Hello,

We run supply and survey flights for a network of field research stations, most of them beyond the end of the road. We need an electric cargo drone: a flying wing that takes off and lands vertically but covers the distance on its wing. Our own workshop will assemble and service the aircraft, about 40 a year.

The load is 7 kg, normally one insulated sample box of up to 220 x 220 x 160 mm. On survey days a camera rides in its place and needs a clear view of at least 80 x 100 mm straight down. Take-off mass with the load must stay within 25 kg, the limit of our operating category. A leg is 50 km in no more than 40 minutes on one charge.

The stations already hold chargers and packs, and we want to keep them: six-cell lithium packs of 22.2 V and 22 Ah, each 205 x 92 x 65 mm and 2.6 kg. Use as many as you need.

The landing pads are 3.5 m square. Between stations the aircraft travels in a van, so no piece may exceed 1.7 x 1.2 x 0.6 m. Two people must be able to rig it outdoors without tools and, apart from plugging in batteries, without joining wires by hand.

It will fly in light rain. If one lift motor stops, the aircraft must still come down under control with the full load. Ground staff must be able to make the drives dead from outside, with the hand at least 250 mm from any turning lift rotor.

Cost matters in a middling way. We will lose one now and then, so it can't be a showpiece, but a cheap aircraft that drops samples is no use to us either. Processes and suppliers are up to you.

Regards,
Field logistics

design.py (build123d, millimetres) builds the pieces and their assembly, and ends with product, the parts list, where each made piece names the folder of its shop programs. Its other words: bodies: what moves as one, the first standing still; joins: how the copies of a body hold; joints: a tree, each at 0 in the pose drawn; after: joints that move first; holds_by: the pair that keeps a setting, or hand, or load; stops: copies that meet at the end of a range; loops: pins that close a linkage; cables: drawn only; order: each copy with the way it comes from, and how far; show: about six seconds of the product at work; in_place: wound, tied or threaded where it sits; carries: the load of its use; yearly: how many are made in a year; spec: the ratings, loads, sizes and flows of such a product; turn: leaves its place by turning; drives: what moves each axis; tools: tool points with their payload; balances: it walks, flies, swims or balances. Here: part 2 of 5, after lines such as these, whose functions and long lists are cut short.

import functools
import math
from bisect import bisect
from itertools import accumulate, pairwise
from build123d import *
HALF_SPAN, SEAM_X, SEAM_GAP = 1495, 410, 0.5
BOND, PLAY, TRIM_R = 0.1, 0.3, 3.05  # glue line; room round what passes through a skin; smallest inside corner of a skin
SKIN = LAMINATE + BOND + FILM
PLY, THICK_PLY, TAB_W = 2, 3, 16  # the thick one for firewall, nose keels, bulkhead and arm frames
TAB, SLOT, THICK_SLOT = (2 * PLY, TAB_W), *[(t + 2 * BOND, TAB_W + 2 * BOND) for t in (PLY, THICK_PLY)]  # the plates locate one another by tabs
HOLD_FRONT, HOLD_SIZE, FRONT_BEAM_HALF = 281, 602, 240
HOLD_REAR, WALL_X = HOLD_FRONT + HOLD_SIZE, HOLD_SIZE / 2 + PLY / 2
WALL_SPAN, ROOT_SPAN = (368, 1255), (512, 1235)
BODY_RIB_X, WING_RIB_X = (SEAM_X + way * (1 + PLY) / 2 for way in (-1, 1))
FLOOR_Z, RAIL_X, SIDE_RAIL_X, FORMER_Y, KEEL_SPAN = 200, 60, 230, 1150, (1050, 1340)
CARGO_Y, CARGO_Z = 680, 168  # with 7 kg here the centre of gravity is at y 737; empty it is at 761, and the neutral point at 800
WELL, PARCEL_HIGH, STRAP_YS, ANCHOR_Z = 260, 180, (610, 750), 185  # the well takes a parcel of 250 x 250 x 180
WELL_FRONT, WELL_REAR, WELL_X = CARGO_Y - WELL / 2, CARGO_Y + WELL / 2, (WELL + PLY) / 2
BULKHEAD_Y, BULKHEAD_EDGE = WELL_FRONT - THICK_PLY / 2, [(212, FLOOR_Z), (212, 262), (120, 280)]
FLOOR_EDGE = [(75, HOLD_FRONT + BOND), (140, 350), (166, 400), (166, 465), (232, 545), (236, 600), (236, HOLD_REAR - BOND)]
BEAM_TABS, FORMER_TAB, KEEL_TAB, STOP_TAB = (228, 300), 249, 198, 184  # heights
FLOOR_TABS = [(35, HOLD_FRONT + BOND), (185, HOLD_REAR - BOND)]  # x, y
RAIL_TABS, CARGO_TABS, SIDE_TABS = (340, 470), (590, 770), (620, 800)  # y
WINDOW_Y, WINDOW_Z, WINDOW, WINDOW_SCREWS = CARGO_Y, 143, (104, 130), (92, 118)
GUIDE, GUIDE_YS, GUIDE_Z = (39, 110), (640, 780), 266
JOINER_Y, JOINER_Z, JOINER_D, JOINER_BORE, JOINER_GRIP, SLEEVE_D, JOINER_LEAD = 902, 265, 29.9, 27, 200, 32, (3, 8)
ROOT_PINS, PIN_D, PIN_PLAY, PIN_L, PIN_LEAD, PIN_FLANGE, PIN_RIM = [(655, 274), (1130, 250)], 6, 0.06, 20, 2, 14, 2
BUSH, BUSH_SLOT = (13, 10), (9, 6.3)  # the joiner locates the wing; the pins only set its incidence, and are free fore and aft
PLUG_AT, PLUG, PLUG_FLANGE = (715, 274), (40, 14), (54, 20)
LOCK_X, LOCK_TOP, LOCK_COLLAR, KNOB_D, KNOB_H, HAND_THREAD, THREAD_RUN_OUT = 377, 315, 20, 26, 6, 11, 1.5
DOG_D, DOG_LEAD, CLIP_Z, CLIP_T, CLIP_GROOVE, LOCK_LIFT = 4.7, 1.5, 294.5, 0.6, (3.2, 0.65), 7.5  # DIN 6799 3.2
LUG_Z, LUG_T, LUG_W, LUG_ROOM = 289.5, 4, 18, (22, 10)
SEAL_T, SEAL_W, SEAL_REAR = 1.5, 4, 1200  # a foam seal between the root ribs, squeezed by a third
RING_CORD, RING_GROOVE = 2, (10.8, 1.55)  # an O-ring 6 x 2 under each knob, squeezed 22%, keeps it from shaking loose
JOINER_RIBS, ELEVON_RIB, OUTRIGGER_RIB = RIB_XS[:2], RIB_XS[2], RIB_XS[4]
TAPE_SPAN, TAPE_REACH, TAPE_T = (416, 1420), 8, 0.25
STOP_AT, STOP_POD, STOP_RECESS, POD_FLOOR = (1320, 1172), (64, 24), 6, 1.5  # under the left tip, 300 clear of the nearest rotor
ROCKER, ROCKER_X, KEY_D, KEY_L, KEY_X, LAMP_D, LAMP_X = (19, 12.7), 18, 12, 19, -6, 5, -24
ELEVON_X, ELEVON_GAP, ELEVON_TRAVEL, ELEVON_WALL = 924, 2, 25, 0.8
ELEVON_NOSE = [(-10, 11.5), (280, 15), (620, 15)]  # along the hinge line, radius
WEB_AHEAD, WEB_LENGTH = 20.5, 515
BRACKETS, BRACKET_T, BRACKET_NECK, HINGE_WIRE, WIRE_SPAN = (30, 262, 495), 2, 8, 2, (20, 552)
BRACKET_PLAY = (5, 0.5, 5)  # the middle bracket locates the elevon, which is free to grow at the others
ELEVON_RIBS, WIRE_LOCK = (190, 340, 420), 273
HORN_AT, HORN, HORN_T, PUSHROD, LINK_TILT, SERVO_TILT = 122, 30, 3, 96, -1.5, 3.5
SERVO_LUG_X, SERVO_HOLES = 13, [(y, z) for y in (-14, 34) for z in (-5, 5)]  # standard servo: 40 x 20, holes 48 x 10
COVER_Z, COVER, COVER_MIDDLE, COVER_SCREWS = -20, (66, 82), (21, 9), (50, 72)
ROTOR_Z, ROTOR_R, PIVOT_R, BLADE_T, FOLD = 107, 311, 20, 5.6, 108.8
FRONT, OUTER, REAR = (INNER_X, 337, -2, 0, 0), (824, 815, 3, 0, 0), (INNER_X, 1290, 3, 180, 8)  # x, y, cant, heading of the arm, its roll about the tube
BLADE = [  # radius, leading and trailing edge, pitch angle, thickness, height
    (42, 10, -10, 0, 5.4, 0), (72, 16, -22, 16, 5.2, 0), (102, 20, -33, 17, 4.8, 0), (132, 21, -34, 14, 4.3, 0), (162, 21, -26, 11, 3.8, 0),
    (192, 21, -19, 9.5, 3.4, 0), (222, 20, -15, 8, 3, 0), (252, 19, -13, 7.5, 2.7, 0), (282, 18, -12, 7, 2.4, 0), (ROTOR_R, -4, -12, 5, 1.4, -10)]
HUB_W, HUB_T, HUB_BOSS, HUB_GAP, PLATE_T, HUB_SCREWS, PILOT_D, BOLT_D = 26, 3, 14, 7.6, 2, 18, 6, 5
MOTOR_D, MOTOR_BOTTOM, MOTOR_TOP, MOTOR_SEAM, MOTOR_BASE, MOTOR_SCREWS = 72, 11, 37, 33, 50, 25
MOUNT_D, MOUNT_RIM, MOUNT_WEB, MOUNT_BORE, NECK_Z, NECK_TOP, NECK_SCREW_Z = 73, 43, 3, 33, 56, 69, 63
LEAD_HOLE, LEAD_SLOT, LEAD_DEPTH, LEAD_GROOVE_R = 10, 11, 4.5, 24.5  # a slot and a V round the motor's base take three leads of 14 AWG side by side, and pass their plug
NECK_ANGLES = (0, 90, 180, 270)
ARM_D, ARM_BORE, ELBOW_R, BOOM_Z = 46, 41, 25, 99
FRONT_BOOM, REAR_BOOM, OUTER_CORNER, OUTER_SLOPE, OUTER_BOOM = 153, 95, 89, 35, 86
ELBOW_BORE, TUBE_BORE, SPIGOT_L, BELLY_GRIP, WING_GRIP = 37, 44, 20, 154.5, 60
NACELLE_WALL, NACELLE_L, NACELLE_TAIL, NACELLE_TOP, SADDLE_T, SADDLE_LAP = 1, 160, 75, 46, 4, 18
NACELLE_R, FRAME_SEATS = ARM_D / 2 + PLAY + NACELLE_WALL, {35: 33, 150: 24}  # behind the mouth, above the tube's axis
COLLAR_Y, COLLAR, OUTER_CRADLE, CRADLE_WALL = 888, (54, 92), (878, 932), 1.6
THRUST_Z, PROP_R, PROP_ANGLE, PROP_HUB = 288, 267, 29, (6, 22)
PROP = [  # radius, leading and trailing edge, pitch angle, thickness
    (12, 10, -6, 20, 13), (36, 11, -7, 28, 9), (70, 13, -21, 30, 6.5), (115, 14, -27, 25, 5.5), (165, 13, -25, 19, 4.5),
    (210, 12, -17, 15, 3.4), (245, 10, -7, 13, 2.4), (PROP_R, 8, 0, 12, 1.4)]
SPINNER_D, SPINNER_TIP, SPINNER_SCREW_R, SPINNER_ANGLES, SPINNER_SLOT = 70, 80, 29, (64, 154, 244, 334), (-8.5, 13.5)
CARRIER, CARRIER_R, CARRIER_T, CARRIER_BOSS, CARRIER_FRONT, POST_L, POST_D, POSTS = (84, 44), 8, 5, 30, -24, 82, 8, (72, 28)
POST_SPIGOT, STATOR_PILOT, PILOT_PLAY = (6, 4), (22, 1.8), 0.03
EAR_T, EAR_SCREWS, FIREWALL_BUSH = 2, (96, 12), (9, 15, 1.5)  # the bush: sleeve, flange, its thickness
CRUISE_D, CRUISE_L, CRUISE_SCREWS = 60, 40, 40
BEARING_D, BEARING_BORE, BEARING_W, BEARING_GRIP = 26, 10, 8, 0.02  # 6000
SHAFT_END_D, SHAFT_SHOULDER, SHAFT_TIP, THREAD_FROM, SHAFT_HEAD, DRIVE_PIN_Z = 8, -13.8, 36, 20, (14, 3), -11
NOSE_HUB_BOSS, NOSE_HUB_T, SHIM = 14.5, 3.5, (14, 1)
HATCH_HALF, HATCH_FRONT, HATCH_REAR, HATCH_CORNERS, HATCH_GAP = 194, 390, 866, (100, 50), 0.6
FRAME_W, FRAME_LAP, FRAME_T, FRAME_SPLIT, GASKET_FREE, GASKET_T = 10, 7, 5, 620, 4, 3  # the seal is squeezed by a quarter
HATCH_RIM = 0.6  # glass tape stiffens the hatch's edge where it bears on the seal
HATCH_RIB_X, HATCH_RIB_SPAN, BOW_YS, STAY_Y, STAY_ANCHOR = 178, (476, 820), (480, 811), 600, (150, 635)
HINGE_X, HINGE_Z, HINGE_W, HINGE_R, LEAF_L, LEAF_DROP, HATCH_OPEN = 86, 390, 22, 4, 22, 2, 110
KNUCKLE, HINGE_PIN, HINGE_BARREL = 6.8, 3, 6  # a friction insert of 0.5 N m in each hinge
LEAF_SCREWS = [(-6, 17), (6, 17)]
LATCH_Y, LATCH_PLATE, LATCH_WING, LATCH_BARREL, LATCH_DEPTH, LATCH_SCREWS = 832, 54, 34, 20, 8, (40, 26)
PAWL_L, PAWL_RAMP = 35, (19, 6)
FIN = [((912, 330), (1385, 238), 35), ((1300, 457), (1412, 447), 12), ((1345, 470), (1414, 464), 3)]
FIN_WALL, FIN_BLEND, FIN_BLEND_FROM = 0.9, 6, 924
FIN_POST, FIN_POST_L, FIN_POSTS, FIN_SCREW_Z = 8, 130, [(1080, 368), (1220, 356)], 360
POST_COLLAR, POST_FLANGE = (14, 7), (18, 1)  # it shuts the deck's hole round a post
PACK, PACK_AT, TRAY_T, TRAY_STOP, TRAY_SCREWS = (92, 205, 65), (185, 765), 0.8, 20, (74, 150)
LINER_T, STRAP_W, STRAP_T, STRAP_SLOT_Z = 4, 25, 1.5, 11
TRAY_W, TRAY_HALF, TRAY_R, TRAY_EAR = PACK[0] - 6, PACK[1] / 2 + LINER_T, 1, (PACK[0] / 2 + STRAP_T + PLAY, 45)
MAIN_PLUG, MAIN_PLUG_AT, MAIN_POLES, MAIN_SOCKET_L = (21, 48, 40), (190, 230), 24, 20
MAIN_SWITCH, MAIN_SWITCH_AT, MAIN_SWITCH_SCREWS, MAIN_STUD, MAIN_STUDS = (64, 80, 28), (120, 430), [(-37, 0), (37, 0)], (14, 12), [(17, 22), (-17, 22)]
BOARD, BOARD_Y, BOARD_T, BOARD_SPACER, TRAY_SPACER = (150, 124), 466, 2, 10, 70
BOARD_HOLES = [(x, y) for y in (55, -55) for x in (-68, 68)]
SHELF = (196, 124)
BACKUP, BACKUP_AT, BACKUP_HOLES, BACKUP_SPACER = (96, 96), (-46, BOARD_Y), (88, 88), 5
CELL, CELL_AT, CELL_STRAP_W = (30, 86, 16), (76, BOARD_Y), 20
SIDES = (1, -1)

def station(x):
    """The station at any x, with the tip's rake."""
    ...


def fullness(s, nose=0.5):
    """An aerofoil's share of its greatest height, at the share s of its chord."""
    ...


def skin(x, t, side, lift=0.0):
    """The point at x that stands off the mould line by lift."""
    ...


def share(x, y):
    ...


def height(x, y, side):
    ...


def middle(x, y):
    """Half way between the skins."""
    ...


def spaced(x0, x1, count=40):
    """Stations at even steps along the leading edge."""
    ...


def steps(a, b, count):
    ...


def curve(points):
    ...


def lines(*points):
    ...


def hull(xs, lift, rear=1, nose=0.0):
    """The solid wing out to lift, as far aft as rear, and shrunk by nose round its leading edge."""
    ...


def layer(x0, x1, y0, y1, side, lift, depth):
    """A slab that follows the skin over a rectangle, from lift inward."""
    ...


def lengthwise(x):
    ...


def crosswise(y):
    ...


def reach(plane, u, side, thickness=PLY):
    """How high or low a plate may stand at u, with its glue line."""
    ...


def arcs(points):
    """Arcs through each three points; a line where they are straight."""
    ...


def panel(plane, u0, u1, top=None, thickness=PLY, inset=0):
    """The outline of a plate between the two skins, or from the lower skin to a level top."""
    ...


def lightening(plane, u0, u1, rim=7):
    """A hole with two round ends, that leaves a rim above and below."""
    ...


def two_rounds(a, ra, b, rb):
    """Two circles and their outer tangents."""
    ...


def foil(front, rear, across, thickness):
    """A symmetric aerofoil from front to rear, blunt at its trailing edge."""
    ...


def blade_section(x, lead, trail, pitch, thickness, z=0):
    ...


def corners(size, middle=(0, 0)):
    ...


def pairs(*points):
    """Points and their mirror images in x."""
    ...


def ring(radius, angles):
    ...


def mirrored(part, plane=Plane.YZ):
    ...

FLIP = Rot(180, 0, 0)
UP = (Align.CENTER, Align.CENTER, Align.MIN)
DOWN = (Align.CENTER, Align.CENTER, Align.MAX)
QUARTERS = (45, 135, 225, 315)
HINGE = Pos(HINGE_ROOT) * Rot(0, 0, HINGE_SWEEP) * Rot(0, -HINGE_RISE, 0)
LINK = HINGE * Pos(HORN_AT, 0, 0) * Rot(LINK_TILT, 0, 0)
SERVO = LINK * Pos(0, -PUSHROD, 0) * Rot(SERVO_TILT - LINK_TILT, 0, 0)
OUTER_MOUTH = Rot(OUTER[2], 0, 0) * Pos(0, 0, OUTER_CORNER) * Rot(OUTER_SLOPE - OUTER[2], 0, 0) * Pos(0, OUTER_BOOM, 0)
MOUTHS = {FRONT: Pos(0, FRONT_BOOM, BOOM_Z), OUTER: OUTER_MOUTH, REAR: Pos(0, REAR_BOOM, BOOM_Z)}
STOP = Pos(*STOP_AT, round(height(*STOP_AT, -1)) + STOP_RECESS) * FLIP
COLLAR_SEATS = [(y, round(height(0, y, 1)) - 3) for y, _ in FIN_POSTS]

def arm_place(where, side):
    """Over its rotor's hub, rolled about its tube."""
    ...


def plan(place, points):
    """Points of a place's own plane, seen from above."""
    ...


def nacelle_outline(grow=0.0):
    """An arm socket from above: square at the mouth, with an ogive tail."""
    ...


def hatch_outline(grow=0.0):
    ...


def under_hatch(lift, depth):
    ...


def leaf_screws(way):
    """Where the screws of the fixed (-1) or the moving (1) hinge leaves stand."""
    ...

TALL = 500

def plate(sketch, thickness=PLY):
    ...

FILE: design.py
def make_well_wall():
    """Beside the cargo, whose straps it anchors, and under the inner edge of a pack."""
    with BuildSketch() as outline:
        add(panel(lengthwise(WELL_X), WELL_FRONT - THICK_PLY, HOLD_REAR - BOND, FLOOR_Z - PLY))
        with Locations([(y, FLOOR_Z - PLY) for y in SIDE_TABS]):
            Rectangle(*TAB, rotation=90)
        with Locations((CARGO_Y, CARGO_Z - PLY / 2)):
            Rectangle(*SLOT, rotation=90, mode=Mode.SUBTRACT)
        with Locations((WELL_REAR + PLY / 2, STOP_TAB)):
            Rectangle(*SLOT, mode=Mode.SUBTRACT)
        with Locations([(y, ANCHOR_Z) for y in STRAP_YS]):
            Circle(1.7, mode=Mode.SUBTRACT)
    return plate(outline.sketch)


def make_bulkhead():
    """Between the cargo and the electrics; its ears carry the packs' sockets."""
    with BuildSketch() as outline:
        add(panel(crosswise(BULKHEAD_Y), BOND - WELL / 2, WELL / 2 - BOND, FLOOR_Z, THICK_PLY))
        Polygon(*BULKHEAD_EDGE, *[(-x, z) for x, z in BULKHEAD_EDGE[::-1]], align=None)
        with Locations(pairs((RAIL_X, CARGO_Z - PLY + BOND))):
            Rectangle(SLOT[0], CARGO_Z, align=(Align.CENTER, Align.MAX), mode=Mode.SUBTRACT)
        with Locations(pairs(MAIN_PLUG_AT)):
            RectangleRounded(MAIN_PLUG[0] + PLAY, MAIN_PLUG[1] + PLAY, 3, mode=Mode.SUBTRACT)
        with Locations((0, 224)), GridLocations(88, 0, 3, 1):
            RectangleRounded(66, 76, 16, mode=Mode.SUBTRACT)
    return plate(outline.sketch, THICK_PLY)


def make_cargo_stop():
    """The well's rear wall."""
    end = WELL / 2 - BOND
    with BuildSketch() as outline:
        add(panel(crosswise(WELL_REAR + PLY / 2), -end, end, FLOOR_Z))
        with Locations(pairs((end, STOP_TAB))):
            Rectangle(*TAB)
    return plate(outline.sketch)


def make_cable_guide():
    with BuildSketch() as outline:
        RectangleRounded(*GUIDE, 3)
        RectangleRounded(GUIDE[0] - 11, GUIDE[1] - 10, 6, mode=Mode.SUBTRACT)
    return plate(outline.sketch)


def make_keel_rib():
    plane = lengthwise((FIN_POST + PLY) / 2)
    with BuildSketch() as outline:
        add(panel(plane, *KEEL_SPAN))
        with Locations((FORMER_Y, FORMER_TAB)):
            Rectangle(*SLOT, mode=Mode.SUBTRACT)
        with Locations(COLLAR_SEATS):
            Rectangle(POST_COLLAR[0] + PLAY, 2 * POST_COLLAR[1], align=(Align.CENTER, Align.MIN), mode=Mode.SUBTRACT)
        for span in ((1092, 1142), (1158, 1208), (1232, 1300)):
            add(lightening(plane, *span, 9), mode=Mode.SUBTRACT)
    return plate(outline.sketch)


def make_tail_former():
    plane, ends = crosswise(FORMER_Y), (FIN_POST / 2 + PLY + BOND, HOLD_SIZE / 2 - BOND)
    with BuildSketch() as outline:
        add(panel(plane, *ends))
        with Locations([(x, FORMER_TAB) for x in ends]):
            Rectangle(*TAB)
        for span in ((18, 108), (118, 202), (212, 290)):
            add(lightening(plane, *span, 9), mode=Mode.SUBTRACT)
    return plate(outline.sketch)


TRAY_HOLES = [p for side in SIDES for p in corners(TRAY_SCREWS, (side * PACK_AT[0], PACK_AT[1]))]
SPACER_HOLES = [(x, BOARD_Y + y) for x, y in BOARD_HOLES]
BACKUP_POSTS = corners(BACKUP_HOLES, BACKUP_AT)
SWITCH_HOLES = [(MAIN_SWITCH_AT[0] + x, MAIN_SWITCH_AT[1] + y) for x, y in MAIN_SWITCH_SCREWS]


def make_floor():
    """The cargo's, at the bottom of the well."""
    size = WELL - 2 * BOND
    with BuildSketch() as outline:
        with Locations((0, CARGO_Y)):
            Rectangle(size, size)
            RectangleRounded(WINDOW[0] - 10, WINDOW[1], 10, mode=Mode.SUBTRACT)
            with GridLocations(192, 80, 2, 3):
                Circle(22, mode=Mode.SUBTRACT)
        with Locations(pairs((size / 2, CARGO_Y))):
            Rectangle(*TAB)
        with Locations(pairs(*[(RAIL_X, y) for y in CARGO_TABS])):
            Rectangle(*SLOT, mode=Mode.SUBTRACT)
    return plate(outline.sketch)


def make_equipment_floor():
    """A U round the well: boards in front, a pack on each leg."""
    with BuildSketch() as outline:
        Polygon(*FLOOR_EDGE, *[(-x, y) for x, y in FLOOR_EDGE[::-1]], align=None)
        with Locations(pairs(*FLOOR_TABS)):
            Rectangle(*TAB, rotation=90)
        with Locations((0, WELL_FRONT - THICK_PLY - BOND)):
            Rectangle(WELL, HOLD_SIZE, align=(Align.CENTER, Align.MIN), mode=Mode.SUBTRACT)
        with Locations(pairs(*[(RAIL_X, y) for y in RAIL_TABS], *[(x, y) for x in (WELL_X, SIDE_RAIL_X) for y in SIDE_TABS])):
            Rectangle(*SLOT, mode=Mode.SUBTRACT)
        with Locations(TRAY_HOLES, SPACER_HOLES, SWITCH_HOLES, pairs(STAY_ANCHOR)):
            Circle(1.7, mode=Mode.SUBTRACT)
        for spots, size in (([(0, 415)], (100, 236)), (pairs(PACK_AT), (56, 150)), (pairs((PACK_AT[0] + 4, 610)), (58, 88)), (pairs((126, 508)), (84, 50))):
            with Locations(spots):
                RectangleRounded(*size, 12, mode=Mode.SUBTRACT)
    return plate(outline.sketch)


def make_avionics_shelf():
    """It is also the power board's roof."""
    with BuildSketch() as outline:
        with Locations((0, BOARD_Y)):
            RectangleRounded(*SHELF, 8)
        with Locations(SPACER_HOLES, BACKUP_POSTS):
            Circle(1.7, mode=Mode.SUBTRACT)
        with Locations(CELL_AT), GridLocations(CELL[0] + 2 * STRAP_T, 0, 2, 1):
            RectangleRounded(2 * STRAP_T, CELL_STRAP_W + 2, 1, mode=Mode.SUBTRACT)
    return plate(outline.sketch)


def stiffener(plane, u0, u1):
    """A bow under the hatch, deepest in its middle."""
    top = [(u, reach(plane, u, 1)) for u in steps(u0, u1, 16)]
    low = [(top[k][0], top[k][1] - depth) for k, depth in ((0, 10), (8, 18), (16, 10))]
    return Face(Wire([*arcs(low), *lines(low[-1], top[-1]), *arcs(top[::-1]), *lines(top[0], low[0])]))


STAY_Z = round(height(HATCH_RIB_X, STAY_Y, 1) - 9)


def make_hatch_rib():
    """Along a side of the hatch, which it presses onto the gasket; the hole is for the stay."""
    with BuildSketch() as outline:
        add(stiffener(lengthwise(HATCH_RIB_X), *HATCH_RIB_SPAN))
        with Locations((STAY_Y, STAY_Z)):
            Circle(1.5, mode=Mode.SUBTRACT)
    return plate(outline.sketch)


def hatch_bow(y):
    half = HATCH_RIB_X - PLY / 2 - BOND
    return plate(stiffener(crosswise(y), -half, half))


def make_front_hatch_bow():
    return hatch_bow(BOW_YS[0])


def make_rear_hatch_bow():
    return hatch_bow(BOW_YS[1])


def make_window_pane():
    with BuildSketch() as outline:
        RectangleRounded(*WINDOW, 8)
        with Locations(corners(WINDOW_SCREWS)):
            Circle(1.7, mode=Mode.SUBTRACT)
    return plate(outline.sketch, 2)


def make_window_frame():
    with BuildPart() as part:
        with BuildSketch(Plane((0, WINDOW_Y, WINDOW_Z))):
            RectangleRounded(WINDOW[0] + 10, WINDOW[1] + 10, 13)
        extrude(amount=20)
        add(layer(-70, 70, WINDOW_Y - 80, WINDOW_Y + 80, -1, -BOND, 2), mode=Mode.INTERSECT)
        with BuildSketch(Plane((0, WINDOW_Y, WINDOW_Z))):
            RectangleRounded(*WINDOW, 8)
        extrude(amount=14)
        with BuildSketch(Plane((0, WINDOW_Y, WINDOW_Z))):
            RectangleRounded(WINDOW[0] - 8, WINDOW[1] - 8, 20)
            with Locations(corners(WINDOW_SCREWS)):
                Circle(2)
        extrude(amount=20, mode=Mode.SUBTRACT)
    return part.part


def channel(half):
    """The section of a tray between two flanges that stand so far from its middle."""
    with BuildSketch() as section:
        RectangleRounded(2 * (half + TRAY_T), 4 * TRAY_STOP, TRAY_R + TRAY_T, align=(Align.CENTER, Align.MIN))
        with Locations((0, TRAY_T)):
            RectangleRounded(2 * half, 4 * TRAY_STOP, TRAY_R, align=(Align.CENTER, Align.MIN), mode=Mode.SUBTRACT)
        Rectangle(4 * half, 2 * TRAY_STOP, mode=Mode.INTERSECT)
    return section.sketch


TRAY_SLOT = (STRAP_W + 2, 4, 1.5)


def make_pack_tray():
    """Bent from sheet, with a stop at each end of the pack, and at each side an ear for its strap."""
    with BuildPart() as part:
        extrude(Plane.YZ * channel(TRAY_HALF), TRAY_W / 2, both=True)
        extrude(Plane.XZ * channel(TRAY_EAR[0]), TRAY_EAR[1] / 2, both=True)
        with BuildSketch():
            with Locations(corners(TRAY_SCREWS)):
                Circle(1.7)
            with GridLocations(0, 66, 1, 3):
                RectangleRounded(62, 54, 12)
        extrude(amount=TRAY_T, mode=Mode.SUBTRACT)
        with BuildSketch(Plane.YZ):
            with Locations((0, STRAP_SLOT_Z)):
                RectangleRounded(*TRAY_SLOT)
        extrude(amount=PACK[0], both=True, mode=Mode.SUBTRACT)
    return part.part


def make_tray_liner():
    with BuildPart() as part:
        with BuildSketch(Plane.YZ):
            RectangleRounded(2 * TRAY_HALF, 4 * TRAY_STOP, TRAY_R, align=(Align.CENTER, Align.MIN))
            with Locations((0, LINER_T)):
                Rectangle(PACK[1], 4 * TRAY_STOP, align=(Align.CENTER, Align.MIN), mode=Mode.SUBTRACT)
            Rectangle(4 * TRAY_HALF, 2 * TRAY_STOP, mode=Mode.INTERSECT)
        extrude(amount=TRAY_W / 2, both=True)
        with Locations(corners(TRAY_SCREWS)):  # keeps the pack off the screws' heads
            Hole(3.5)
    return part.part


# Wing joint

def make_root_seal():
    """Stuck on the body rib: a ring inside the skins keeps the rain out of the joint, and a second one closes round the connector. It is drawn at its free thickness."""
    plane = lengthwise(WING_RIB_X)
    with BuildSketch() as outline:
        add(panel(plane, *ROOT_SPAN, inset=PLAY))
        add(panel(plane, ROOT_SPAN[0] + SEAL_W, SEAL_REAR, inset=PLAY + SEAL_W), mode=Mode.SUBTRACT)
        with Locations(PLUG_AT):
            RectangleRounded(PLUG[0] + 2 + 2 * SEAL_W, PLUG[1] + 2 + 2 * SEAL_W, 4 + SEAL_W)
            Rectangle(SEAL_W, reach(plane, PLUG_AT[0], 1) - PLUG_AT[1] - SEAL_W / 2, align=(Align.CENTER, Align.MIN))
            RectangleRounded(PLUG[0] + 2, PLUG[1] + 2, 4, mode=Mode.SUBTRACT)
    return plate(outline.sketch, SEAL_T)


def make_root_pin():
    with BuildPart() as part:
        Cylinder(PIN_FLANGE / 2, PIN_RIM, align=DOWN)
        Cylinder((PIN_D - PIN_PLAY) / 2, PIN_L, align=UP)
        chamfer(part.edges().group_by(Axis.Z)[-1], PIN_LEAD)
    return part.part


def make_root_bush():
    with BuildPart() as part:
        with BuildSketch():
            SlotOverall(BUSH[0] + 6, BUSH[1] + 6)
        extrude(amount=-PIN_RIM)
        with BuildSketch():
            SlotOverall(*BUSH)
        extrude(amount=PLY)
        with BuildSketch():
            SlotOverall(*BUSH_SLOT)
        extrude(amount=PLY, both=True, mode=Mode.SUBTRACT)
        chamfer(part.faces().sort_by(Axis.Z)[-1].inner_wires()[0].edges(), 0.8)
    return part.part


def make_joiner_tip():
    """Leads the joiner into the sleeve."""
    r = JOINER_D / 2 - BOND
    with BuildPart() as part:
        Cone(r - JOINER_LEAD[0], r, JOINER_LEAD[1], align=DOWN)
        Cylinder(JOINER_BORE / 2 - BOND, 10, align=UP)
        chamfer(part.edges().group_by(Axis.Z)[-1], 0.5)
        Hole(r - JOINER_LEAD[0] - 1)
    return part.part


LUG_REACH = WING_RIB_X + PLY / 2 - LOCK_X


def make_wing_lug():
    with BuildSketch() as outline:
        Circle(LUG_W / 2)
        Rectangle(LUG_REACH, LUG_W, align=(Align.MIN, Align.CENTER))
        with Locations((LUG_REACH, 0)):
            Rectangle(7, 2 * LUG_W, align=(Align.MIN, Align.CENTER))
        SlotOverall(DOG_D + 2, DOG_D + 2 * BOND, rotation=90, mode=Mode.SUBTRACT)
    return plate(outline.sketch, LUG_T)


def make_lock_block():
    """On the sleeve, behind the body rib. The wing's lug runs in with room all round, and the hand screw's dog pins it."""
    lug, floor, front = LUG_Z + LUG_T / 2, LOCK_TOP - RING_GROOVE[1], BODY_RIB_X - PLY / 2 - LOCK_X
    with BuildPart() as part:
        with BuildSketch(Plane.YZ.offset(-12)):
            with Locations((0, JOINER_Z)):
                Circle(SLEEVE_D / 2 + 2)
                Rectangle(LUG_ROOM[0] + 5, lug + LUG_ROOM[1] / 2 + 3 - JOINER_Z, align=(Align.CENTER, Align.MIN))
                Circle(SLEEVE_D / 2 + BOND, mode=Mode.SUBTRACT)
        extrude(amount=12 + front)
        with Locations((0, 0, LOCK_TOP)):
            Cylinder(LOCK_COLLAR / 2, 16, align=DOWN)
            CounterBoreHole(3.5, RING_GROOVE[0] / 2, RING_GROOVE[1], LOCK_TOP - floor + 8)  # for the O-ring and an M6 insert
            Hole(3.1, LOCK_TOP - lug)
        with Locations((0, 0, CLIP_Z + LOCK_LIFT + CLIP_T)):  # the clip stops here, and keeps the screw
            Cylinder(4.5, LOCK_LIFT + CLIP_T, align=DOWN, mode=Mode.SUBTRACT)
        with Locations((-10, 0, lug)):
            Box(50, *LUG_ROOM, align=(Align.MIN, Align.CENTER, Align.CENTER), mode=Mode.SUBTRACT)
    return part.part


HAND_SCREW_L = LOCK_TOP - LUG_Z + DOG_LEAD


def make_hand_screw():
    """Seven turns back it frees the wing, and stays in its block."""
    with BuildPart() as part:
        Cylinder(KNOB_D / 2, KNOB_H, align=UP)  # knurled
        chamfer(part.edges().group_by(Axis.Z)[-1], 1)
        Cylinder(3, HAND_THREAD, align=DOWN)  # M6
        chamfer(part.edges().group_by(Axis.Z)[0], 0.6)
        Cylinder(DOG_D / 2, HAND_SCREW_L, align=DOWN)
        chamfer(part.edges().group_by(Axis.Z)[0], DOG_LEAD)
        add(Pos(0, 0, CLIP_Z - LOCK_TOP) * rod(KNOB_D, CLIP_GROOVE[1], CLIP_GROOVE[0]), mode=Mode.SUBTRACT)
    return part.part


# Inside the wings

def make_left_nose_tape():
    """Laid inside the leading edge of the lower skin; its upper half stands up as a lip, onto which the upper skin is bonded."""
    sections = []
    for x in spaced(*TAPE_SPAN):
        end = share(x, station(x)[0] + TAPE_REACH)
        outside, inside = ([skin(x, abs(t), math.copysign(1, t), -lift) for t in steps(-end, end, 7)] for lift in (BOND, BOND + TAPE_T))
        sections.append(Wire([curve(outside), *lines(outside[-1], inside[-1]), curve(inside), *lines(inside[0], outside[0])]))
    with BuildPart() as part:
        add(Solid.make_loft(sections))
    return part.part


def make_right_nose_tape():
    return mirrored(make_left_nose_tape())


def make_switch_pod():
    """Sinks the stop switch and the key switch into the wing's underside, where nothing brushes them; the lamp stands out on a boss."""
    x, y = STOP_AT
    with BuildPart() as part:
        with BuildSketch(Plane(STOP * Pos(0, 0, -POD_FLOOR))):
            RectangleRounded(*STOP_POD, 4)
        extrude(amount=STOP_RECESS + POD_FLOOR + 2)
        add(layer(x - STOP_POD[0] / 2 - 4, x + STOP_POD[0] / 2 + 4, y - STOP_POD[1] / 2 - 4, y + STOP_POD[1] / 2 + 4, -1, -BOND, 1.2))
        with BuildSketch(Plane(STOP)):
            RectangleRounded(STOP_POD[0] - 3, STOP_POD[1] - 3, 2.5)
        extrude(amount=2 * STOP_RECESS, mode=Mode.SUBTRACT)
        with Locations(STOP * Pos(ROCKER_X, 0, 0)):
            Box(*ROCKER, STOP_RECESS, mode=Mode.SUBTRACT)
        with Locations(STOP * Pos(KEY_X, 0, 0)):
            Cylinder(KEY_D / 2 + BOND, STOP_RECESS, mode=Mode.SUBTRACT)
        with Locations(STOP * Pos(LAMP_X, 0, STOP_RECESS + 2)):
            Cylinder(LAMP_D / 2 + 2, STOP_RECESS + 2, align=DOWN)
            Cylinder(LAMP_D / 2 + BOND, 2 * STOP_RECESS, align=DOWN, mode=Mode.SUBTRACT)
    return part.part


# Elevon

def elevon_room(less):
    """All that lies behind the hinge line, or inside the round nose."""
    with BuildPart() as room:
        with BuildSketch():
            Polygon((ELEVON_NOSE[0][0], 0), (ELEVON_NOSE[-1][0], 0), *[(u, r - less) for u, r in ELEVON_NOSE[::-1]], align=None)
        revolve(axis=Axis.X)
        with Locations((ELEVON_NOSE[0][0] + 1, 0, 0)):
            Box(ELEVON_NOSE[-1][0], 250, 80, align=(Align.MIN, Align.MIN, Align.CENTER))
    return HINGE * room.part

@functools.cache
def make_left_elevon():
    with BuildPart() as hollow:
        add(hull(spaced(ELEVON_X + 1.5, HALF_SPAN - 18), SKIN - ELEVON_WALL, 0.97))
        add(elevon_room(1), mode=Mode.INTERSECT)
        with Locations(HINGE):
            for u, play in zip(BRACKETS, BRACKET_PLAY):
                with Locations((u, -4, 0)):
                    Box(BRACKET_T + play + 6, 24, 60, mode=Mode.SUBTRACT)
            with Locations([(u, 0, 0) for u in (*BRACKETS, *ELEVON_RIBS)]):
                Box(1, 400, 60, mode=Mode.SUBTRACT)
            with Locations((HORN_AT, 0, 0)):
                Box(HORN_T + 2, 400, 60, mode=Mode.SUBTRACT)
            with Locations((WIRE_LOCK, 0, 0)):
                Box(9, 9, 60, mode=Mode.SUBTRACT)
    with BuildPart() as part:
        add(hull(spaced(ELEVON_X, HALF_SPAN), SKIN))
        add(elevon_room(0), mode=Mode.INTERSECT)
        with BuildSketch(Plane(LINK * Rot(0, 90, 0) * Rot(0, 0, 90))):  # the horn
            add(two_rounds(Vector(0, -HORN), 3.5, Vector(10, -6), 9))
            with Locations((0, -HORN)):
                Circle(1.1, mode=Mode.SUBTRACT)
        extrude(amount=HORN_T / 2, both=True)
        add(hollow.part, mode=Mode.SUBTRACT)
        with Locations(HINGE):
            for u, play in zip(BRACKETS, BRACKET_PLAY):
                with Locations((u, 4.6, 0)):
                    Box(BRACKET_T + play, 30, 60, align=(Align.CENTER, Align.MAX, Align.CENTER), mode=Mode.SUBTRACT)
            with Locations(Pos(WIRE_SPAN[0] - 2, 0, 0) * Rot(0, 90, 0)):
                Cylinder(HINGE_WIRE / 2 + BOND, 600, align=UP, mode=Mode.SUBTRACT)
            with Locations((WIRE_LOCK, 0, 0)):  # for the set screw that holds the wire, and its insert
                Cylinder(1.6, 2, align=DOWN, mode=Mode.SUBTRACT)
                with Locations((0, 0, -2)):
                    Cylinder(2, 20, align=DOWN, mode=Mode.SUBTRACT)
            cells = sorted((0, *BRACKETS, *ELEVON_RIBS, HORN_AT, 540))
            with Locations([Pos((a + b) / 2, -4, 0) * Rot(90, 0, 0) for a, b in pairwise(cells)]):  # ways out for the powder
                Cylinder(3.5, 20, align=UP, mode=Mode.SUBTRACT)
    return part.part


def make_right_elevon():
    return mirrored(make_left_elevon())


def make_hinge_bracket():
    neck = WEB_AHEAD + PLY / 2
    with BuildSketch() as outline:
        Circle(BRACKET_NECK / 2)
        Rectangle(neck, BRACKET_NECK, align=(Align.MAX, Align.CENTER))
        with Locations((-neck, 0)):
            Rectangle(4, BRACKET_NECK + 6, align=(Align.MAX, Align.CENTER))
        Circle(HINGE_WIRE / 2 + 0.05, mode=Mode.SUBTRACT)
    return plate(outline.sketch, BRACKET_T)


def make_hinge_wire():
    return rod(HINGE_WIRE, WIRE_SPAN[1] - WIRE_SPAN[0])


@functools.cache
def make_left_servo_frame():
    x, y = plan(SERVO, [COVER_MIDDLE])[0]
    face = Plane(SERVO * Pos(*COVER_MIDDLE, COVER_Z))
    with BuildPart() as part:
        with BuildSketch(face):
            RectangleRounded(COVER[0] + 10, COVER[1] + 10, 9)
        extrude(amount=12)
        add(layer(x - 55, x + 55, y - 62, y + 62, -1, -BOND, 1.5), mode=Mode.INTERSECT)
        with BuildSketch(face):
            RectangleRounded(*COVER, 5)
        extrude(amount=7)
        with BuildSketch(face):
            RectangleRounded(COVER[0] - 7, COVER[1] - 19, 3)
            with Locations(corners(COVER_SCREWS)):
                Circle(2)
        extrude(amount=12, mode=Mode.SUBTRACT)
    return part.part


def make_right_servo_frame():
    return mirrored(make_left_servo_frame())


@functools.cache
def make_left_servo_cover():
    with BuildPart() as part:
        with BuildSketch(Plane.XY.offset(COVER_Z)):
            with Locations(COVER_MIDDLE):
                RectangleRounded(*COVER, 5)
                with Locations(corners(COVER_SCREWS)):
                    Circle(1.7, mode=Mode.SUBTRACT)
            SlotOverall(36, HORN_T + 2, rotation=90, mode=Mode.SUBTRACT)
        extrude(amount=-1.6)
        with Locations([(SERVO_LUG_X + 2.5, y, COVER_Z) for y in (-14.2, 34.2)]):
            Box(10, 8, 9 - COVER_Z, align=(Align.MIN, Align.CENTER, Align.MIN))
        with BuildSketch(Plane.YZ.offset(SERVO_LUG_X)):
            with Locations(SERVO_HOLES):
                Circle(1.15)
        extrude(amount=14, mode=Mode.SUBTRACT)
    return part.part


def make_right_servo_cover():
    return mirrored(make_left_servo_cover())


# Fin

def fin_body(rows):
    return Solid.make_loft([foil((0, *front), (0, *rear), (1, 0, 0), thickness) for front, rear, thickness in rows], ruled=True)


def fin_blend():
    """The fillet between fin and deck, which runs out toward both edges."""
    (_, (rear, _), thickness), sections = FIN[0], []
    for t in steps(0.05, 0.95, 12):
        y, full = FIN_BLEND_FROM + t * t * (rear - FIN_BLEND_FROM), fullness(t * t)
        z, foot, top, rise = height(0, y, 1) + SKIN + 1.2, (thickness / 2 + FIN_BLEND) * full + 1, (thickness / 2 - 4) * full + 0.3, (FIN_BLEND + 3) * full
        left, right = ([Vector(side * x, y, z + dz) for x, dz in ((foot, -4), (foot, 0), (0.42 * foot + 0.58 * top, 0.42 * rise), (top, rise))] for side in SIDES)
        sections.append(Wire([*lines(right[1], right[0], left[0], left[1]), curve(left[1:]), *lines(left[3], right[3]), curve(right[:0:-1])]))
    return Solid.make_loft(sections)


FIN_SCREW_X = -9


def make_fin():
    (a, b, root), (c, d, upper), _ = FIN
    with BuildPart() as hollow:
        add(fin_body([((a[0] + 4, a[1] - 2), (b[0] - 30, b[1] + 4), root - 2 * FIN_WALL), ((c[0] + 2, c[1] - 2), (d[0] - 20, d[1] - 1), upper - 2 * FIN_WALL)]))
        with Locations([(0, y, top + 2) for y, top in FIN_POSTS]):
            Box(60, FIN_POST + 3, TALL, align=DOWN, mode=Mode.SUBTRACT)
    with BuildPart() as part:
        add([fin_body(FIN), fin_blend()])
        add(hollow.part, mode=Mode.SUBTRACT)
        add(layer(-30, 30, a[0] - 20, b[0] + 12, 1, SKIN + PLAY + BOND, 40), mode=Mode.SUBTRACT)
        with Locations([(0, y, top + PLAY) for y, top in FIN_POSTS]):
            Box(FIN_POST + PLAY, FIN_POST + PLAY, TALL, align=DOWN, mode=Mode.SUBTRACT)
        with Locations([(0, y, z + POST_COLLAR[1] + 1) for y, z in COLLAR_SEATS]):
            Cylinder(POST_FLANGE[0] / 2 + PLAY, 2 * POST_COLLAR[1], align=DOWN, mode=Mode.SUBTRACT)
        with Locations(Pos(FIN_SCREW_X, FIN_POSTS[0][0], FIN_SCREW_Z) * Rot(0, -90, 0)):
            Cylinder(3.2, 20, align=UP, mode=Mode.SUBTRACT)
            Cylinder(1.7, -FIN_SCREW_X, align=DOWN, mode=Mode.SUBTRACT)
    return part.part


FIN_SCREW_DROP = FIN_POSTS[0][1] - FIN_SCREW_Z


def make_fin_post():
    with BuildPart() as part:
        Box(FIN_POST, FIN_POST, FIN_POST_L, align=DOWN)
        with Locations(Pos(0, 0, -FIN_SCREW_DROP) * Rot(0, 90, 0)):
            Cylinder(1.5, FIN_POST, mode=Mode.SUBTRACT)  # M3
    return part.part


def post_collar(y, z):
    """Bonded round a post, and by its flange on the deck, above which it stands as a curb."""
    d, t = POST_FLANGE
    with BuildPart() as part:
        with Locations((0, y, z)):
            Cylinder(d / 2, 4 * POST_COLLAR[1])
        add(layer(-d, d, y - d, y + d, 1, SKIN + BOND + t, t), mode=Mode.INTERSECT)
        with Locations((0, y, z)):
            Cylinder(POST_COLLAR[0] / 2, POST_COLLAR[1], align=UP)
            Box(FIN_POST + 2 * BOND, FIN_POST + 2 * BOND, TALL, mode=Mode.SUBTRACT)
    return part.part


def make_front_collar():
    return post_collar(*COLLAR_SEATS[0])


def make_rear_collar():
    return post_collar(*COLLAR_SEATS[1])


# Hatch fittings

LEAF_PILOTS = {way: [(x, y, HINGE_Z - LEAF_DROP - 14) for x, y in leaf_screws(way)] for way in (-1, 1)}  # blind, so that no rain gets in


@functools.cache
def hatch_frame():
    with BuildPart() as recess:
        add(under_hatch(3, 3 + HATCH_RIM + GASKET_T))
        extrude(hatch_outline(0.2), TALL, mode=Mode.INTERSECT)
    with BuildPart() as bosses:
        add(under_hatch(-1, 9))
        with BuildSketch() as outline:
            with Locations([(side * HINGE_X, HATCH_FRONT - LEAF_SCREWS[0][1]) for side in SIDES]):
                RectangleRounded(HINGE_W, 9, 3)
        extrude(outline.sketch, TALL, mode=Mode.INTERSECT)
    with BuildPart() as part:
        add(under_hatch(-BOND, FRAME_T))
        with BuildSketch() as outline:
            add(hatch_outline(FRAME_LAP))
            with Locations([(side * HINGE_X, HATCH_FRONT - 15) for side in SIDES]):
                RectangleRounded(HINGE_W + 6, 18, 4)
            add(hatch_outline(-FRAME_W), mode=Mode.SUBTRACT)
        extrude(outline.sketch, TALL, mode=Mode.INTERSECT)
        add(recess.part, mode=Mode.SUBTRACT)
        add(bosses.part)
        with Locations(LEAF_PILOTS[-1]):
            Cylinder(0.9, TALL, align=UP, mode=Mode.SUBTRACT)
    return part.part


def make_front_hatch_frame():
    with BuildPart() as part:
        add(hatch_frame())
        split(bisect_by=Plane.XZ.offset(-FRAME_SPLIT + BOND / 2), keep=Keep.TOP)
    return part.part


def make_rear_hatch_frame():
    with BuildPart() as part:
        add(hatch_frame())
        split(bisect_by=Plane.XZ.offset(-FRAME_SPLIT - BOND / 2), keep=Keep.BOTTOM)
    return part.part


def make_hatch_gasket():  # a hollow D with a wall of 0.5, drawn solid, square and at its free height
    with BuildPart() as part:
        add(under_hatch(GASKET_FREE - GASKET_T - HATCH_RIM, GASKET_FREE))
        extrude(hatch_outline(-2) - hatch_outline(-8), TALL, mode=Mode.INTERSECT)
    return part.part


HATCH_AXIS = Pos(HINGE_X, HATCH_FRONT, HINGE_Z)


def leaf(way):
    """The left hinge's fixed (-1) or moving (1) leaf, seated on the crown of the skin."""
    end = (HINGE_W - KNUCKLE) / 2
    knuckles = [(-end, KNUCKLE, HINGE_PIN + 2 * BOND), (end, KNUCKLE, HINGE_BARREL - BOND)] if way < 0 else [(0, 8, HINGE_PIN - BOND)]
    with BuildPart() as part:
        with BuildSketch(Plane(HATCH_AXIS * Pos(0, 0, -LEAF_DROP))):
            with Locations((0, way * (LEAF_L + HINGE_R + PLAY) / 2)):
                RectangleRounded(HINGE_W, LEAF_L - HINGE_R - PLAY, 1.5)
        extrude(amount=-10)
        for x, width, bore in knuckles:
            with BuildSketch(Plane(HATCH_AXIS * Pos(x, 0, 0) * Rot(0, 90, 0) * Rot(0, 0, 90))):
                Circle(HINGE_R)
                Polygon((0, 0), (way * 0.8, -HINGE_R), (way * 6, -8), (way * 6, -LEAF_DROP), (way * 1.5, 2.5), align=None)
                if way < 0:
                    with Locations(Rot(0, 0, HATCH_OPEN) * Pos(0, -LEAF_DROP)):  # the stop
                        Rectangle(7, 4, align=(Align.MIN, Align.MIN))
                Circle(bore / 2, mode=Mode.SUBTRACT)
            extrude(amount=width / 2, both=True)
        add(under_hatch(SKIN + BOND, 20), mode=Mode.SUBTRACT)
        with Locations(leaf_screws(way)[:2]):
            Cylinder(1.25, TALL, align=UP, mode=Mode.SUBTRACT)
    return part.part


@functools.cache
def make_left_body_leaf():
    return leaf(-1)


@functools.cache
def make_left_hatch_leaf():
    return leaf(1)


def make_right_body_leaf():
    return mirrored(make_left_body_leaf())


def make_right_hatch_leaf():
    return mirrored(make_left_hatch_leaf())


def make_hinge_backer():
    with BuildPart() as part:
        add(under_hatch(-BOND, 11))
        with BuildSketch() as outline:
            with Locations((0, HATCH_FRONT + LEAF_SCREWS[0][1] + 1)):
                RectangleRounded(2 * HINGE_X + HINGE_W, 9, 3)
            with Locations((0, HATCH_FRONT + LEAF_SCREWS[0][1])):
                Rectangle(2 * HINGE_X - HINGE_W, 10, align=(Align.CENTER, Align.MIN), mode=Mode.SUBTRACT)
        extrude(outline.sketch, TALL, mode=Mode.INTERSECT)
        with Locations(LEAF_PILOTS[1]):
            Cylinder(0.9, TALL, align=UP, mode=Mode.SUBTRACT)
    return part.part


def make_latch_backer():
    with BuildPart() as part:
        with BuildSketch(Plane.XY.offset(-SKIN - 3 * BOND)):
            RectangleRounded(LATCH_SCREWS[0] + 10, LATCH_SCREWS[1] + 10, 5)
            Circle(LATCH_BARREL / 2 + 0.2, mode=Mode.SUBTRACT)
            with Locations(corners(LATCH_SCREWS)):
                Circle(0.9, mode=Mode.SUBTRACT)
        extrude(amount=-5.8)
    return part.part


def make_latch_pawl():
    """Keyed on the latch's square; the ramp of its toe runs under the frame and draws the hatch down."""
    top, (run, drop) = -SKIN - FRAME_T - 3 * BOND, PAWL_RAMP
    with BuildPart() as part:
        with BuildSketch(Plane.XY.offset(-LATCH_DEPTH)):
            add(two_rounds(Vector(0, 0), 10, Vector(0, PAWL_L), 7.5))
            Rectangle(6.2, 6.2, mode=Mode.SUBTRACT)
        extrude(amount=-8)
        with Locations((0, 0, -LATCH_DEPTH - 4)):
            Cylinder(5, 4, align=DOWN, mode=Mode.SUBTRACT)
        with BuildSketch(Plane.XZ.offset(-PAWL_L)):
            Polygon((-5, -LATCH_DEPTH - 8), (run, -LATCH_DEPTH - 8), (run, top - drop), (2, top), (-3, top), (-5, -LATCH_DEPTH), align=None)
        extrude(amount=4, both=True)
    return part.part


# Lift units

def boom(where):
    """An arm's corner, the place where its elbow meets its tube, with z along the tube, and the tube's length."""
    corner = (Rot(where[2], 0, 0) * Pos(0, 0, OUTER_CORNER if where == OUTER else BOOM_Z / math.cos(math.radians(where[2])))).position
    straight = round((MOUTHS[where].position - corner).length) - (20 if where == OUTER else 32)
    return corner, MOUTHS[where] * Pos(0, -straight, 0) * Rot(-90, 0, 0), straight + (WING_GRIP if where == OUTER else BELLY_GRIP)


def arm(where):
    """From the neck over the motor, round the elbow, to a spigot in the tube."""
    neck, (corner, seam, _) = Rot(where[2], 0, 0), boom(where)
    with BuildPart() as part:
        with BuildLine():
            FilletPolyline((neck * Pos(0, 0, NECK_Z)).position, corner, seam.position, radius=ELBOW_R)
        with BuildSketch(Plane(neck * Pos(0, 0, NECK_Z))):
            Circle(ARM_D / 2)
            Circle(ELBOW_BORE / 2, mode=Mode.SUBTRACT)
        sweep()
        with Locations(neck * Pos(0, 0, NECK_Z)):  # for the motor mount's spigot
            Cylinder(ARM_BORE / 2, NECK_TOP - NECK_Z + 1, align=UP, mode=Mode.SUBTRACT)
        with BuildSketch(Plane(seam)):
            Circle(TUBE_BORE / 2 - BOND)
            Circle(ARM_BORE / 2, mode=Mode.SUBTRACT)
        extrude(amount=SPIGOT_L)
        chamfer(part.faces().filter_by(GeomType.PLANE).sort_by(Axis(seam.position, Plane(seam).z_dir))[-1].outer_wire().edges(), 0.4)
        with Locations([neck * screw for screw in NECK_SCREWS]):
            Cylinder(3.2, 2, align=UP, mode=Mode.SUBTRACT)
            Cylinder(1.7, 4, align=DOWN, mode=Mode.SUBTRACT)
    return part.part


NECK_SCREWS = [Rot(0, 0, a) * Pos(ARM_D / 2 - 0.3, 0, NECK_SCREW_Z) * Rot(0, 90, 0) for a in NECK_ANGLES]


def make_front_arm():
    return arm(FRONT)


def make_outer_arm():
    return arm(OUTER)


def make_rear_arm():
    return arm(REAR)


def arm_tube(where):
    return rod(ARM_D, boom(where)[2], TUBE_BORE)


def tube_seat(mouth, grip):
    """What a tube takes out of its socket: a blind bore with its glue line, and the way for the leads."""
    with BuildPart() as bore:
        with Locations(mouth * Rot(-90, 0, 0) * Pos(0, 0, grip + BOND)):
            Cylinder(ARM_D / 2 + BOND, grip + 60, align=DOWN)
            Cylinder(ARM_D / 2 - 4, 4, align=UP)
    return bore.part


def nacelle(grow):
    with BuildPart() as body:
        with BuildSketch():
            add(nacelle_outline(grow))
            split(bisect_by=Plane.YZ)
        revolve(axis=Axis.Y, revolution_arc=180)
        extrude(nacelle_outline(grow), NACELLE_TOP, dir=(0, 0, 1))
    return body.part


@functools.cache
def make_left_arm_socket():
    """A nacelle in the belly, with a saddle round the tube against each arm frame. Turned about, it serves the other side's rear arm."""
    (first, high), (second, low) = FRAME_SEATS.items()
    end = NACELLE_L + NACELLE_TAIL + 1
    with BuildPart() as part:
        add(nacelle(0))
        add(nacelle(-NACELLE_WALL), mode=Mode.SUBTRACT)
        with BuildSketch(Plane.YZ):
            Polygon((-1, NACELLE_TOP), (first - 2, high), (first + 6, high), (second - 2, low), (second + 6, low), (end, 12), (end, TALL), (-1, TALL), align=None)
        extrude(amount=ARM_D, both=True, mode=Mode.SUBTRACT)
        with Locations((0, -1, high)):  # the belly is lower inboard
            Box(ARM_D, first, TALL, align=(Align.MAX, Align.MIN, Align.MIN), mode=Mode.SUBTRACT)
        for behind, seat in FRAME_SEATS.items():
            with BuildSketch(Plane.XZ.offset(-behind - THICK_PLY / 2 - BOND)):
                Circle(NACELLE_R)
                Rectangle(2 * NACELLE_R, seat + SADDLE_LAP, align=(Align.CENTER, Align.MIN))
            extrude(amount=-SADDLE_T)
        add(tube_seat(Pos(), BELLY_GRIP), mode=Mode.SUBTRACT)
    return part.part


def make_right_arm_socket():
    return mirrored(make_left_arm_socket())


@functools.cache
def make_left_wing_socket():
    """A slanted sleeve with a collar that lies flush in the skin, in a box that is bonded to both skins and two ribs."""
    (y0, y1), x0, x1 = OUTER_CRADLE, JOINER_RIBS[1] + PLY / 2 + BOND, ELEVON_RIB - PLY / 2 - BOND
    mouth, under_collar = arm_place(OUTER, 1) * OUTER_MOUTH, (OUTER[0] - 32, OUTER[0] + 32, COLLAR_Y - 52, COLLAR_Y + 70, -1)

    def box(inset, lid):
        with BuildPart() as room:
            with Locations(((x0 + x1) / 2, (y0 + y1) / 2, 0)):
                Box(x1 - x0 - 2 * inset, y1 - y0 - 2 * inset, TALL, align=UP)
            for side in SIDES:
                add(layer(x0 - 2, x1 + 2, y0 - 2, y1 + 2, side, -BOND - lid, 90), mode=Mode.INTERSECT)
        return room.part

    with BuildPart() as sleeve:
        with Locations(mouth * Rot(-90, 0, 0) * Pos(0, 0, WING_GRIP + CRADLE_WALL)):
            Cylinder(ARM_D / 2 + CRADLE_WALL, 2 * WING_GRIP, align=DOWN)
        add(layer(*under_collar, -1.5, 90), mode=Mode.INTERSECT)
    with BuildPart() as part:
        with BuildSketch():
            with Locations((OUTER[0], COLLAR_Y)):
                SlotOverall(COLLAR[1], COLLAR[0], rotation=90)
        extrude(amount=TALL)
        add(layer(*under_collar, SKIN, 2.6), mode=Mode.INTERSECT)
        add([box(0, 0) - box(CRADLE_WALL, 0.9), sleeve.part])
        add(tube_seat(mouth, WING_GRIP), mode=Mode.SUBTRACT)
        with Locations([Pos(x, (y0 + y1) / 2, middle(x, y1)) * Rot(0, 90, 0) for x in (x0, x1)]):  # ways out for the powder
            Cylinder(12, 4 * CRADLE_WALL, mode=Mode.SUBTRACT)
    return part.part


def make_right_wing_socket():
    return mirrored(make_left_wing_socket())


MOUNT_SPIGOT = ARM_BORE - 0.2
MOUNT_OUTSIDE = [(MOUNT_SPIGOT / 2 - 0.6, NECK_TOP), (MOUNT_SPIGOT / 2, NECK_TOP - 0.6), (MOUNT_SPIGOT / 2, NECK_Z), (ARM_D / 2 + 3, NECK_Z), (MOUNT_D / 2, MOUNT_RIM + 1), (MOUNT_D / 2, MOTOR_TOP + 1)]
MOUNT_INSIDE = [(MOUNT_D / 2 - 1, MOTOR_TOP + 1), (MOUNT_D / 2 - 1, MOUNT_RIM + 0.5), (LEAD_GROOVE_R + LEAD_DEPTH, MOTOR_BASE), (LEAD_HOLE / 2, MOTOR_BASE)]


def lead_slot():
    with BuildSketch() as outline:
        RectangleRounded(LEAD_SLOT, 2 * LEAD_GROOVE_R - 1, 3.2)
    return outline.sketch


def make_motor_mount():
    with BuildPart() as part:
        with BuildSketch(Plane.XZ):
            Polygon(*MOUNT_OUTSIDE, *MOUNT_INSIDE, (LEAD_HOLE / 2, MOTOR_BASE + MOUNT_WEB), (MOUNT_BORE / 2, MOTOR_BASE + MOUNT_WEB), (MOUNT_BORE / 2, NECK_TOP), align=None)
        revolve(axis=Axis.Z)
        with Locations([(x, y, MOTOR_BASE) for x, y in ring(MOTOR_SCREWS / 2, QUARTERS)]):  # the motor's four M4
            Cylinder(2.25, MOUNT_WEB, align=UP, mode=Mode.SUBTRACT)
        with Locations(NECK_SCREWS):
            Cylinder(1.5, 8, align=DOWN, mode=Mode.SUBTRACT)  # M3
        with BuildSketch(Plane.XZ):
            Polygon((LEAD_GROOVE_R - LEAD_DEPTH, MOTOR_BASE), (LEAD_GROOVE_R + LEAD_DEPTH, MOTOR_BASE), (LEAD_GROOVE_R, MOTOR_BASE + LEAD_DEPTH), align=None)
        revolve(axis=Axis.Z, mode=Mode.SUBTRACT)
        extrude(Pos(0, 0, MOTOR_BASE) * lead_slot(), LEAD_DEPTH, mode=Mode.SUBTRACT)
    return part.part


HUB_PIVOTS, HUB_HOLES = ring(PIVOT_R, (0, 180)), ring(HUB_SCREWS / 2, (90, 270))
HUB_L = 2 * PIVOT_R + HUB_W - 4


def hub_outline():
    with BuildSketch() as outline:
        SlotOverall(HUB_L, HUB_W + 2)
        with Locations(HUB_PIVOTS):
            Circle(BOLT_D / 2, mode=Mode.SUBTRACT)
        with Locations(HUB_HOLES):
            Circle(1.7, mode=Mode.SUBTRACT)
    return outline.sketch


def make_rotor_hub():
    """A plate with a boss between the blades, which is also their stop. The stack is 0.6 higher than the bolts' shoulder, so the lock nuts set the friction."""
    with BuildPart() as part:
        extrude(Pos(0, 0, HUB_GAP / 2) * hub_outline(), HUB_T)
        with BuildSketch():
            SlotOverall(HUB_W, HUB_BOSS, rotation=90)
            with Locations(HUB_HOLES):
                Circle(1.7, mode=Mode.SUBTRACT)
        extrude(amount=HUB_GAP / 2, both=True)
        Hole(PILOT_D / 2)
    return part.part


def make_hub_plate():
    return plate(hub_outline(), PLATE_T)


def make_lift_stator():
    with BuildPart() as part:
        with Locations((0, 0, MOTOR_TOP)):
            Cylinder(MOTOR_D / 2 - 5, 18, align=DOWN)
            Cylinder(22, MOTOR_BASE - MOTOR_TOP, align=UP)
        chamfer(part.edges().group_by(Axis.Z)[-1], 1)
        Hole(4)
        with Locations([(x, y, MOTOR_BASE) for x, y in ring(MOTOR_SCREWS / 2, QUARTERS)]):
            Hole(2, 9)
    return part.part


def make_lift_bell():
    with BuildPart() as part:
        with Locations((0, 0, MOTOR_BOTTOM)):
            Cylinder(MOTOR_D / 2, MOTOR_TOP - MOTOR_BOTTOM, align=UP)
            fillet(part.edges().group_by(Axis.Z)[0], 3)
            with Locations((0, 0, 7)):
                Cylinder(MOTOR_D / 2 - 4.5, 30, align=UP, mode=Mode.SUBTRACT)
            with PolarLocations(24, 8):
                Cylinder(5, 7, align=UP, mode=Mode.SUBTRACT)
            Cylinder(3.98, 32, align=UP)
            Cylinder(HUB_W / 2, MOTOR_BOTTOM - HUB_GAP / 2 - HUB_T, align=DOWN)
            Cylinder(PILOT_D / 2 - 0.02, 11, align=DOWN)
        add(Pos(0, 0, MOTOR_SEAM) * rod(MOTOR_D + 1, 0.6, MOTOR_D - 1), mode=Mode.SUBTRACT)
        with Locations([(x, y, HUB_GAP / 2 + HUB_T) for x, y in HUB_HOLES]):
            Cylinder(1.5, 10, align=UP, mode=Mode.SUBTRACT)
    return part.part


@functools.cache
def make_anticlockwise_blade():
    """About its pivot: a flat shank, a deep inner third and a drooped, swept tip."""
    with BuildPart() as part:
        sections = [blade_section(r - PIVOT_R, *rest) for r, *rest in BLADE]
        add([Solid.make_loft(sections[:-1]), Solid.make_loft(sections[-2:])])
        with BuildSketch():
            with Locations((BLADE[0][0] / 2 - PIVOT_R / 2 - 4, 0)):
                Rectangle(BLADE[0][0] - PIVOT_R + 12, 20)
            fillet(vertices().group_by(Axis.X)[0], 9.9)
            Circle(BOLT_D / 2 + 0.05, mode=Mode.SUBTRACT)
        extrude(amount=BLADE_T / 2, both=True)
    return part.part


def make_clockwise_blade():
    return mirrored(make_anticlockwise_blade(), Plane.XZ)


# Nose drive

RING_SCREWS = ring(POSTS[0] / 2, (0, 180))


def make_carrier_plate():
    with BuildPart() as part:
        with BuildSketch():
            RectangleRounded(*CARRIER, CARRIER_R)
            with Locations(corners(POSTS)):
                Circle(POST_SPIGOT[0] / 2, mode=Mode.SUBTRACT)  # reamed
            with Locations(ring(CRUISE_SCREWS / 2, QUARTERS)):
                Circle(2.25, mode=Mode.SUBTRACT)
            with Locations(RING_SCREWS):
                Circle(1.5, mode=Mode.SUBTRACT)  # M3
        extrude(amount=CARRIER_T)
        Cylinder(CARRIER_BOSS / 2, BEARING_W + 2, align=UP)
        with Locations((0, 0, BEARING_W + 2)):
            CounterBoreHole(STATOR_PILOT[0] / 2, (BEARING_D - BEARING_GRIP) / 2, BEARING_W)  # the stator's pilot and a 6000 bearing, bored in line
        chamfer(part.edges().group_by(Axis.Z)[-1].sort_by(SortBy.LENGTH)[0], 0.4)
    return part.part


POST_THREAD = 14


def make_carrier_post():
    d, length = POST_SPIGOT
    with BuildPart() as part:
        Cylinder(POST_D / 2, POST_L, align=UP)
        with Locations(Pos(0, 0, POST_L), FLIP):
            Cylinder((d - PILOT_PLAY) / 2, length, align=UP)
        chamfer(part.edges().group_by(Axis.Z)[0] + part.edges().group_by(Axis.Z)[-1], 0.3)
        with Locations(Pos(0, 0, POST_L + length), FLIP * Pos(0, 0, length)):
            Hole(2, POST_THREAD)  # M4
            Hole(1.65, POST_THREAD + 3)
    return part.part


def make_carrier_ear():
    """Under two of the front plate's screws; it ties that plate to the nose former."""
    (x, y), (ear_x, ear_y) = (v / 2 for v in POSTS), (v / 2 for v in EAR_SCREWS)
    edge = [(x - 5, y + 5), (x + 5, y + 5), (ear_x + 3.5, ear_y + 2.5)]
    with BuildSketch() as outline:
        Polygon(*[(u, -v) for u, v in edge], *edge[::-1], align=None)
        fillet(vertices(), 3)
        with Locations((x, y), (x, -y)):
            Circle(2.15, mode=Mode.SUBTRACT)
        with Locations((x, 0), (ear_x, ear_y), (ear_x, -ear_y)):
            Circle(1.7, mode=Mode.SUBTRACT)
    return plate(outline.sketch, EAR_T)


def make_firewall_bush():
    """Bonded in the firewall: the screw clamps metal to metal, and not the wood."""
    sleeve, flange, rim = FIREWALL_BUSH
    with BuildPart() as part:
        Cylinder(flange / 2, rim, align=DOWN)
        Cylinder(sleeve / 2, THICK_PLY, align=UP)
        chamfer(part.edges().group_by(Axis.Z)[-1], 0.3)
        Hole(2.25)
    return part.part


SHAFT_REAR = CARRIER_FRONT - POST_L - BEARING_W - 2
SHAFT_PROFILE = [(SHAFT_END_D / 2 - 0.8, SHAFT_TIP), (SHAFT_END_D / 2, SHAFT_TIP - 0.8), (SHAFT_END_D / 2, SHAFT_SHOULDER), (BEARING_BORE / 2 - 0.3, SHAFT_SHOULDER), (BEARING_BORE / 2, SHAFT_SHOULDER - 0.3),
                 (BEARING_BORE / 2, SHAFT_REAR), (SHAFT_HEAD[0] / 2, SHAFT_REAR), (SHAFT_HEAD[0] / 2, SHAFT_REAR - SHAFT_HEAD[1])]


def make_nose_shaft():
    """Case-hardened and ground to h5 for the clutches' rollers, it slides through them. Its head takes the thrust to the rear bearing; the front end is M8."""
    with BuildPart() as part:
        with BuildSketch(Plane.XZ):
            Polygon((0, SHAFT_TIP), *SHAFT_PROFILE, (0, SHAFT_PROFILE[-1][1]), align=None)
        revolve(axis=Axis.Z)
        with Locations(Pos(0, 0, DRIVE_PIN_Z) * Rot(0, 90, 0)):
            Cylinder(1.49, 20, mode=Mode.SUBTRACT)
    return part.part


HUB_END = SHAFT_SHOULDER + SHIM[1]  # a hardened shim keeps the shaft's narrow shoulder out of the aluminium
DRIVE_SLOT = (3.2, DRIVE_PIN_Z + 2 - HUB_END)


def make_nose_hub():
    """The propeller's seat and the spinner's backplate, with a slot for the drive pin."""
    with BuildPart() as part:
        with Locations((0, 0, PROP_HUB[0])):
            Cylinder(SPINNER_D / 2, NOSE_HUB_T, align=DOWN)
            Cylinder(NOSE_HUB_BOSS / 2, PROP_HUB[0] - HUB_END, align=DOWN)
        Hole(SHAFT_END_D / 2 + 0.015)
        with Locations(ring(SPINNER_SCREW_R, SPINNER_ANGLES)):
            Hole(1.5)  # M3
        with Locations((0, 0, HUB_END)):
            Box(20, *DRIVE_SLOT, align=UP, mode=Mode.SUBTRACT)
    return part.part


def make_propeller():
    middle = sum(PROP_HUB) / 2
    blade = Pos(0, 0, middle + 1) * Solid.make_loft([blade_section(*row) for row in PROP])
    with BuildPart() as part:
        with Locations((0, 0, middle)):
            Cylinder(18, PROP_HUB[1] - PROP_HUB[0])
        add([blade, blade.rotate(Axis.Z, 180)])
        Hole(SHAFT_END_D / 2 + 0.05)
    return part.part


SPINNER_SEAT = PROP_HUB[0] + 8.5


def spinner_body(less):
    r, tip = SPINNER_D / 2 - less, SPINNER_TIP - 1.6 * less
    with BuildPart() as body:
        with BuildSketch(Plane.XZ):
            with BuildLine():
                flank = ThreePointArc((r, PROP_HUB[0]), (r - 11, 44), (5 - less / 2, tip - 3))
                ThreePointArc(flank @ 1, (2.7 - less / 3, tip - 0.8), (0, tip))
                Polyline((0, tip), (0, PROP_HUB[0]), flank @ 0)
            make_face()
        revolve(axis=Axis.Z)
    return body.part


def make_spinner():
    with BuildPart() as hollow:
        add(spinner_body(1.2))
        with Locations([(x, y, PROP_HUB[0]) for x, y in ring(SPINNER_SCREW_R + 1.5, SPINNER_ANGLES)]):
            Cylinder(5.8, 60, align=UP, mode=Mode.SUBTRACT)
    with BuildPart() as part:
        add(spinner_body(0))
        add(hollow.part, mode=Mode.SUBTRACT)
        with Locations([(x, y, SPINNER_SEAT) for x, y in ring(SPINNER_SCREW_R, SPINNER_ANGLES)]):
            Cylinder(3.1, 60, align=UP, mode=Mode.SUBTRACT)
            Cylinder(1.7, 20, align=DOWN, mode=Mode.SUBTRACT)
        for angle in (0, 180):  # for the blades
            with BuildSketch(Plane.YZ.rotated((0, 0, angle))):
                with Locations((sum(SPINNER_SLOT) / 2, PROP_HUB[0] + 5)):
                    RectangleRounded(SPINNER_SLOT[1] - SPINNER_SLOT[0], 28, 5)
            extrude(amount=SPINNER_D, mode=Mode.SUBTRACT)
    return part.part


RING_SEAT = CARRIER_FRONT + CARRIER_T + EAR_T + 5
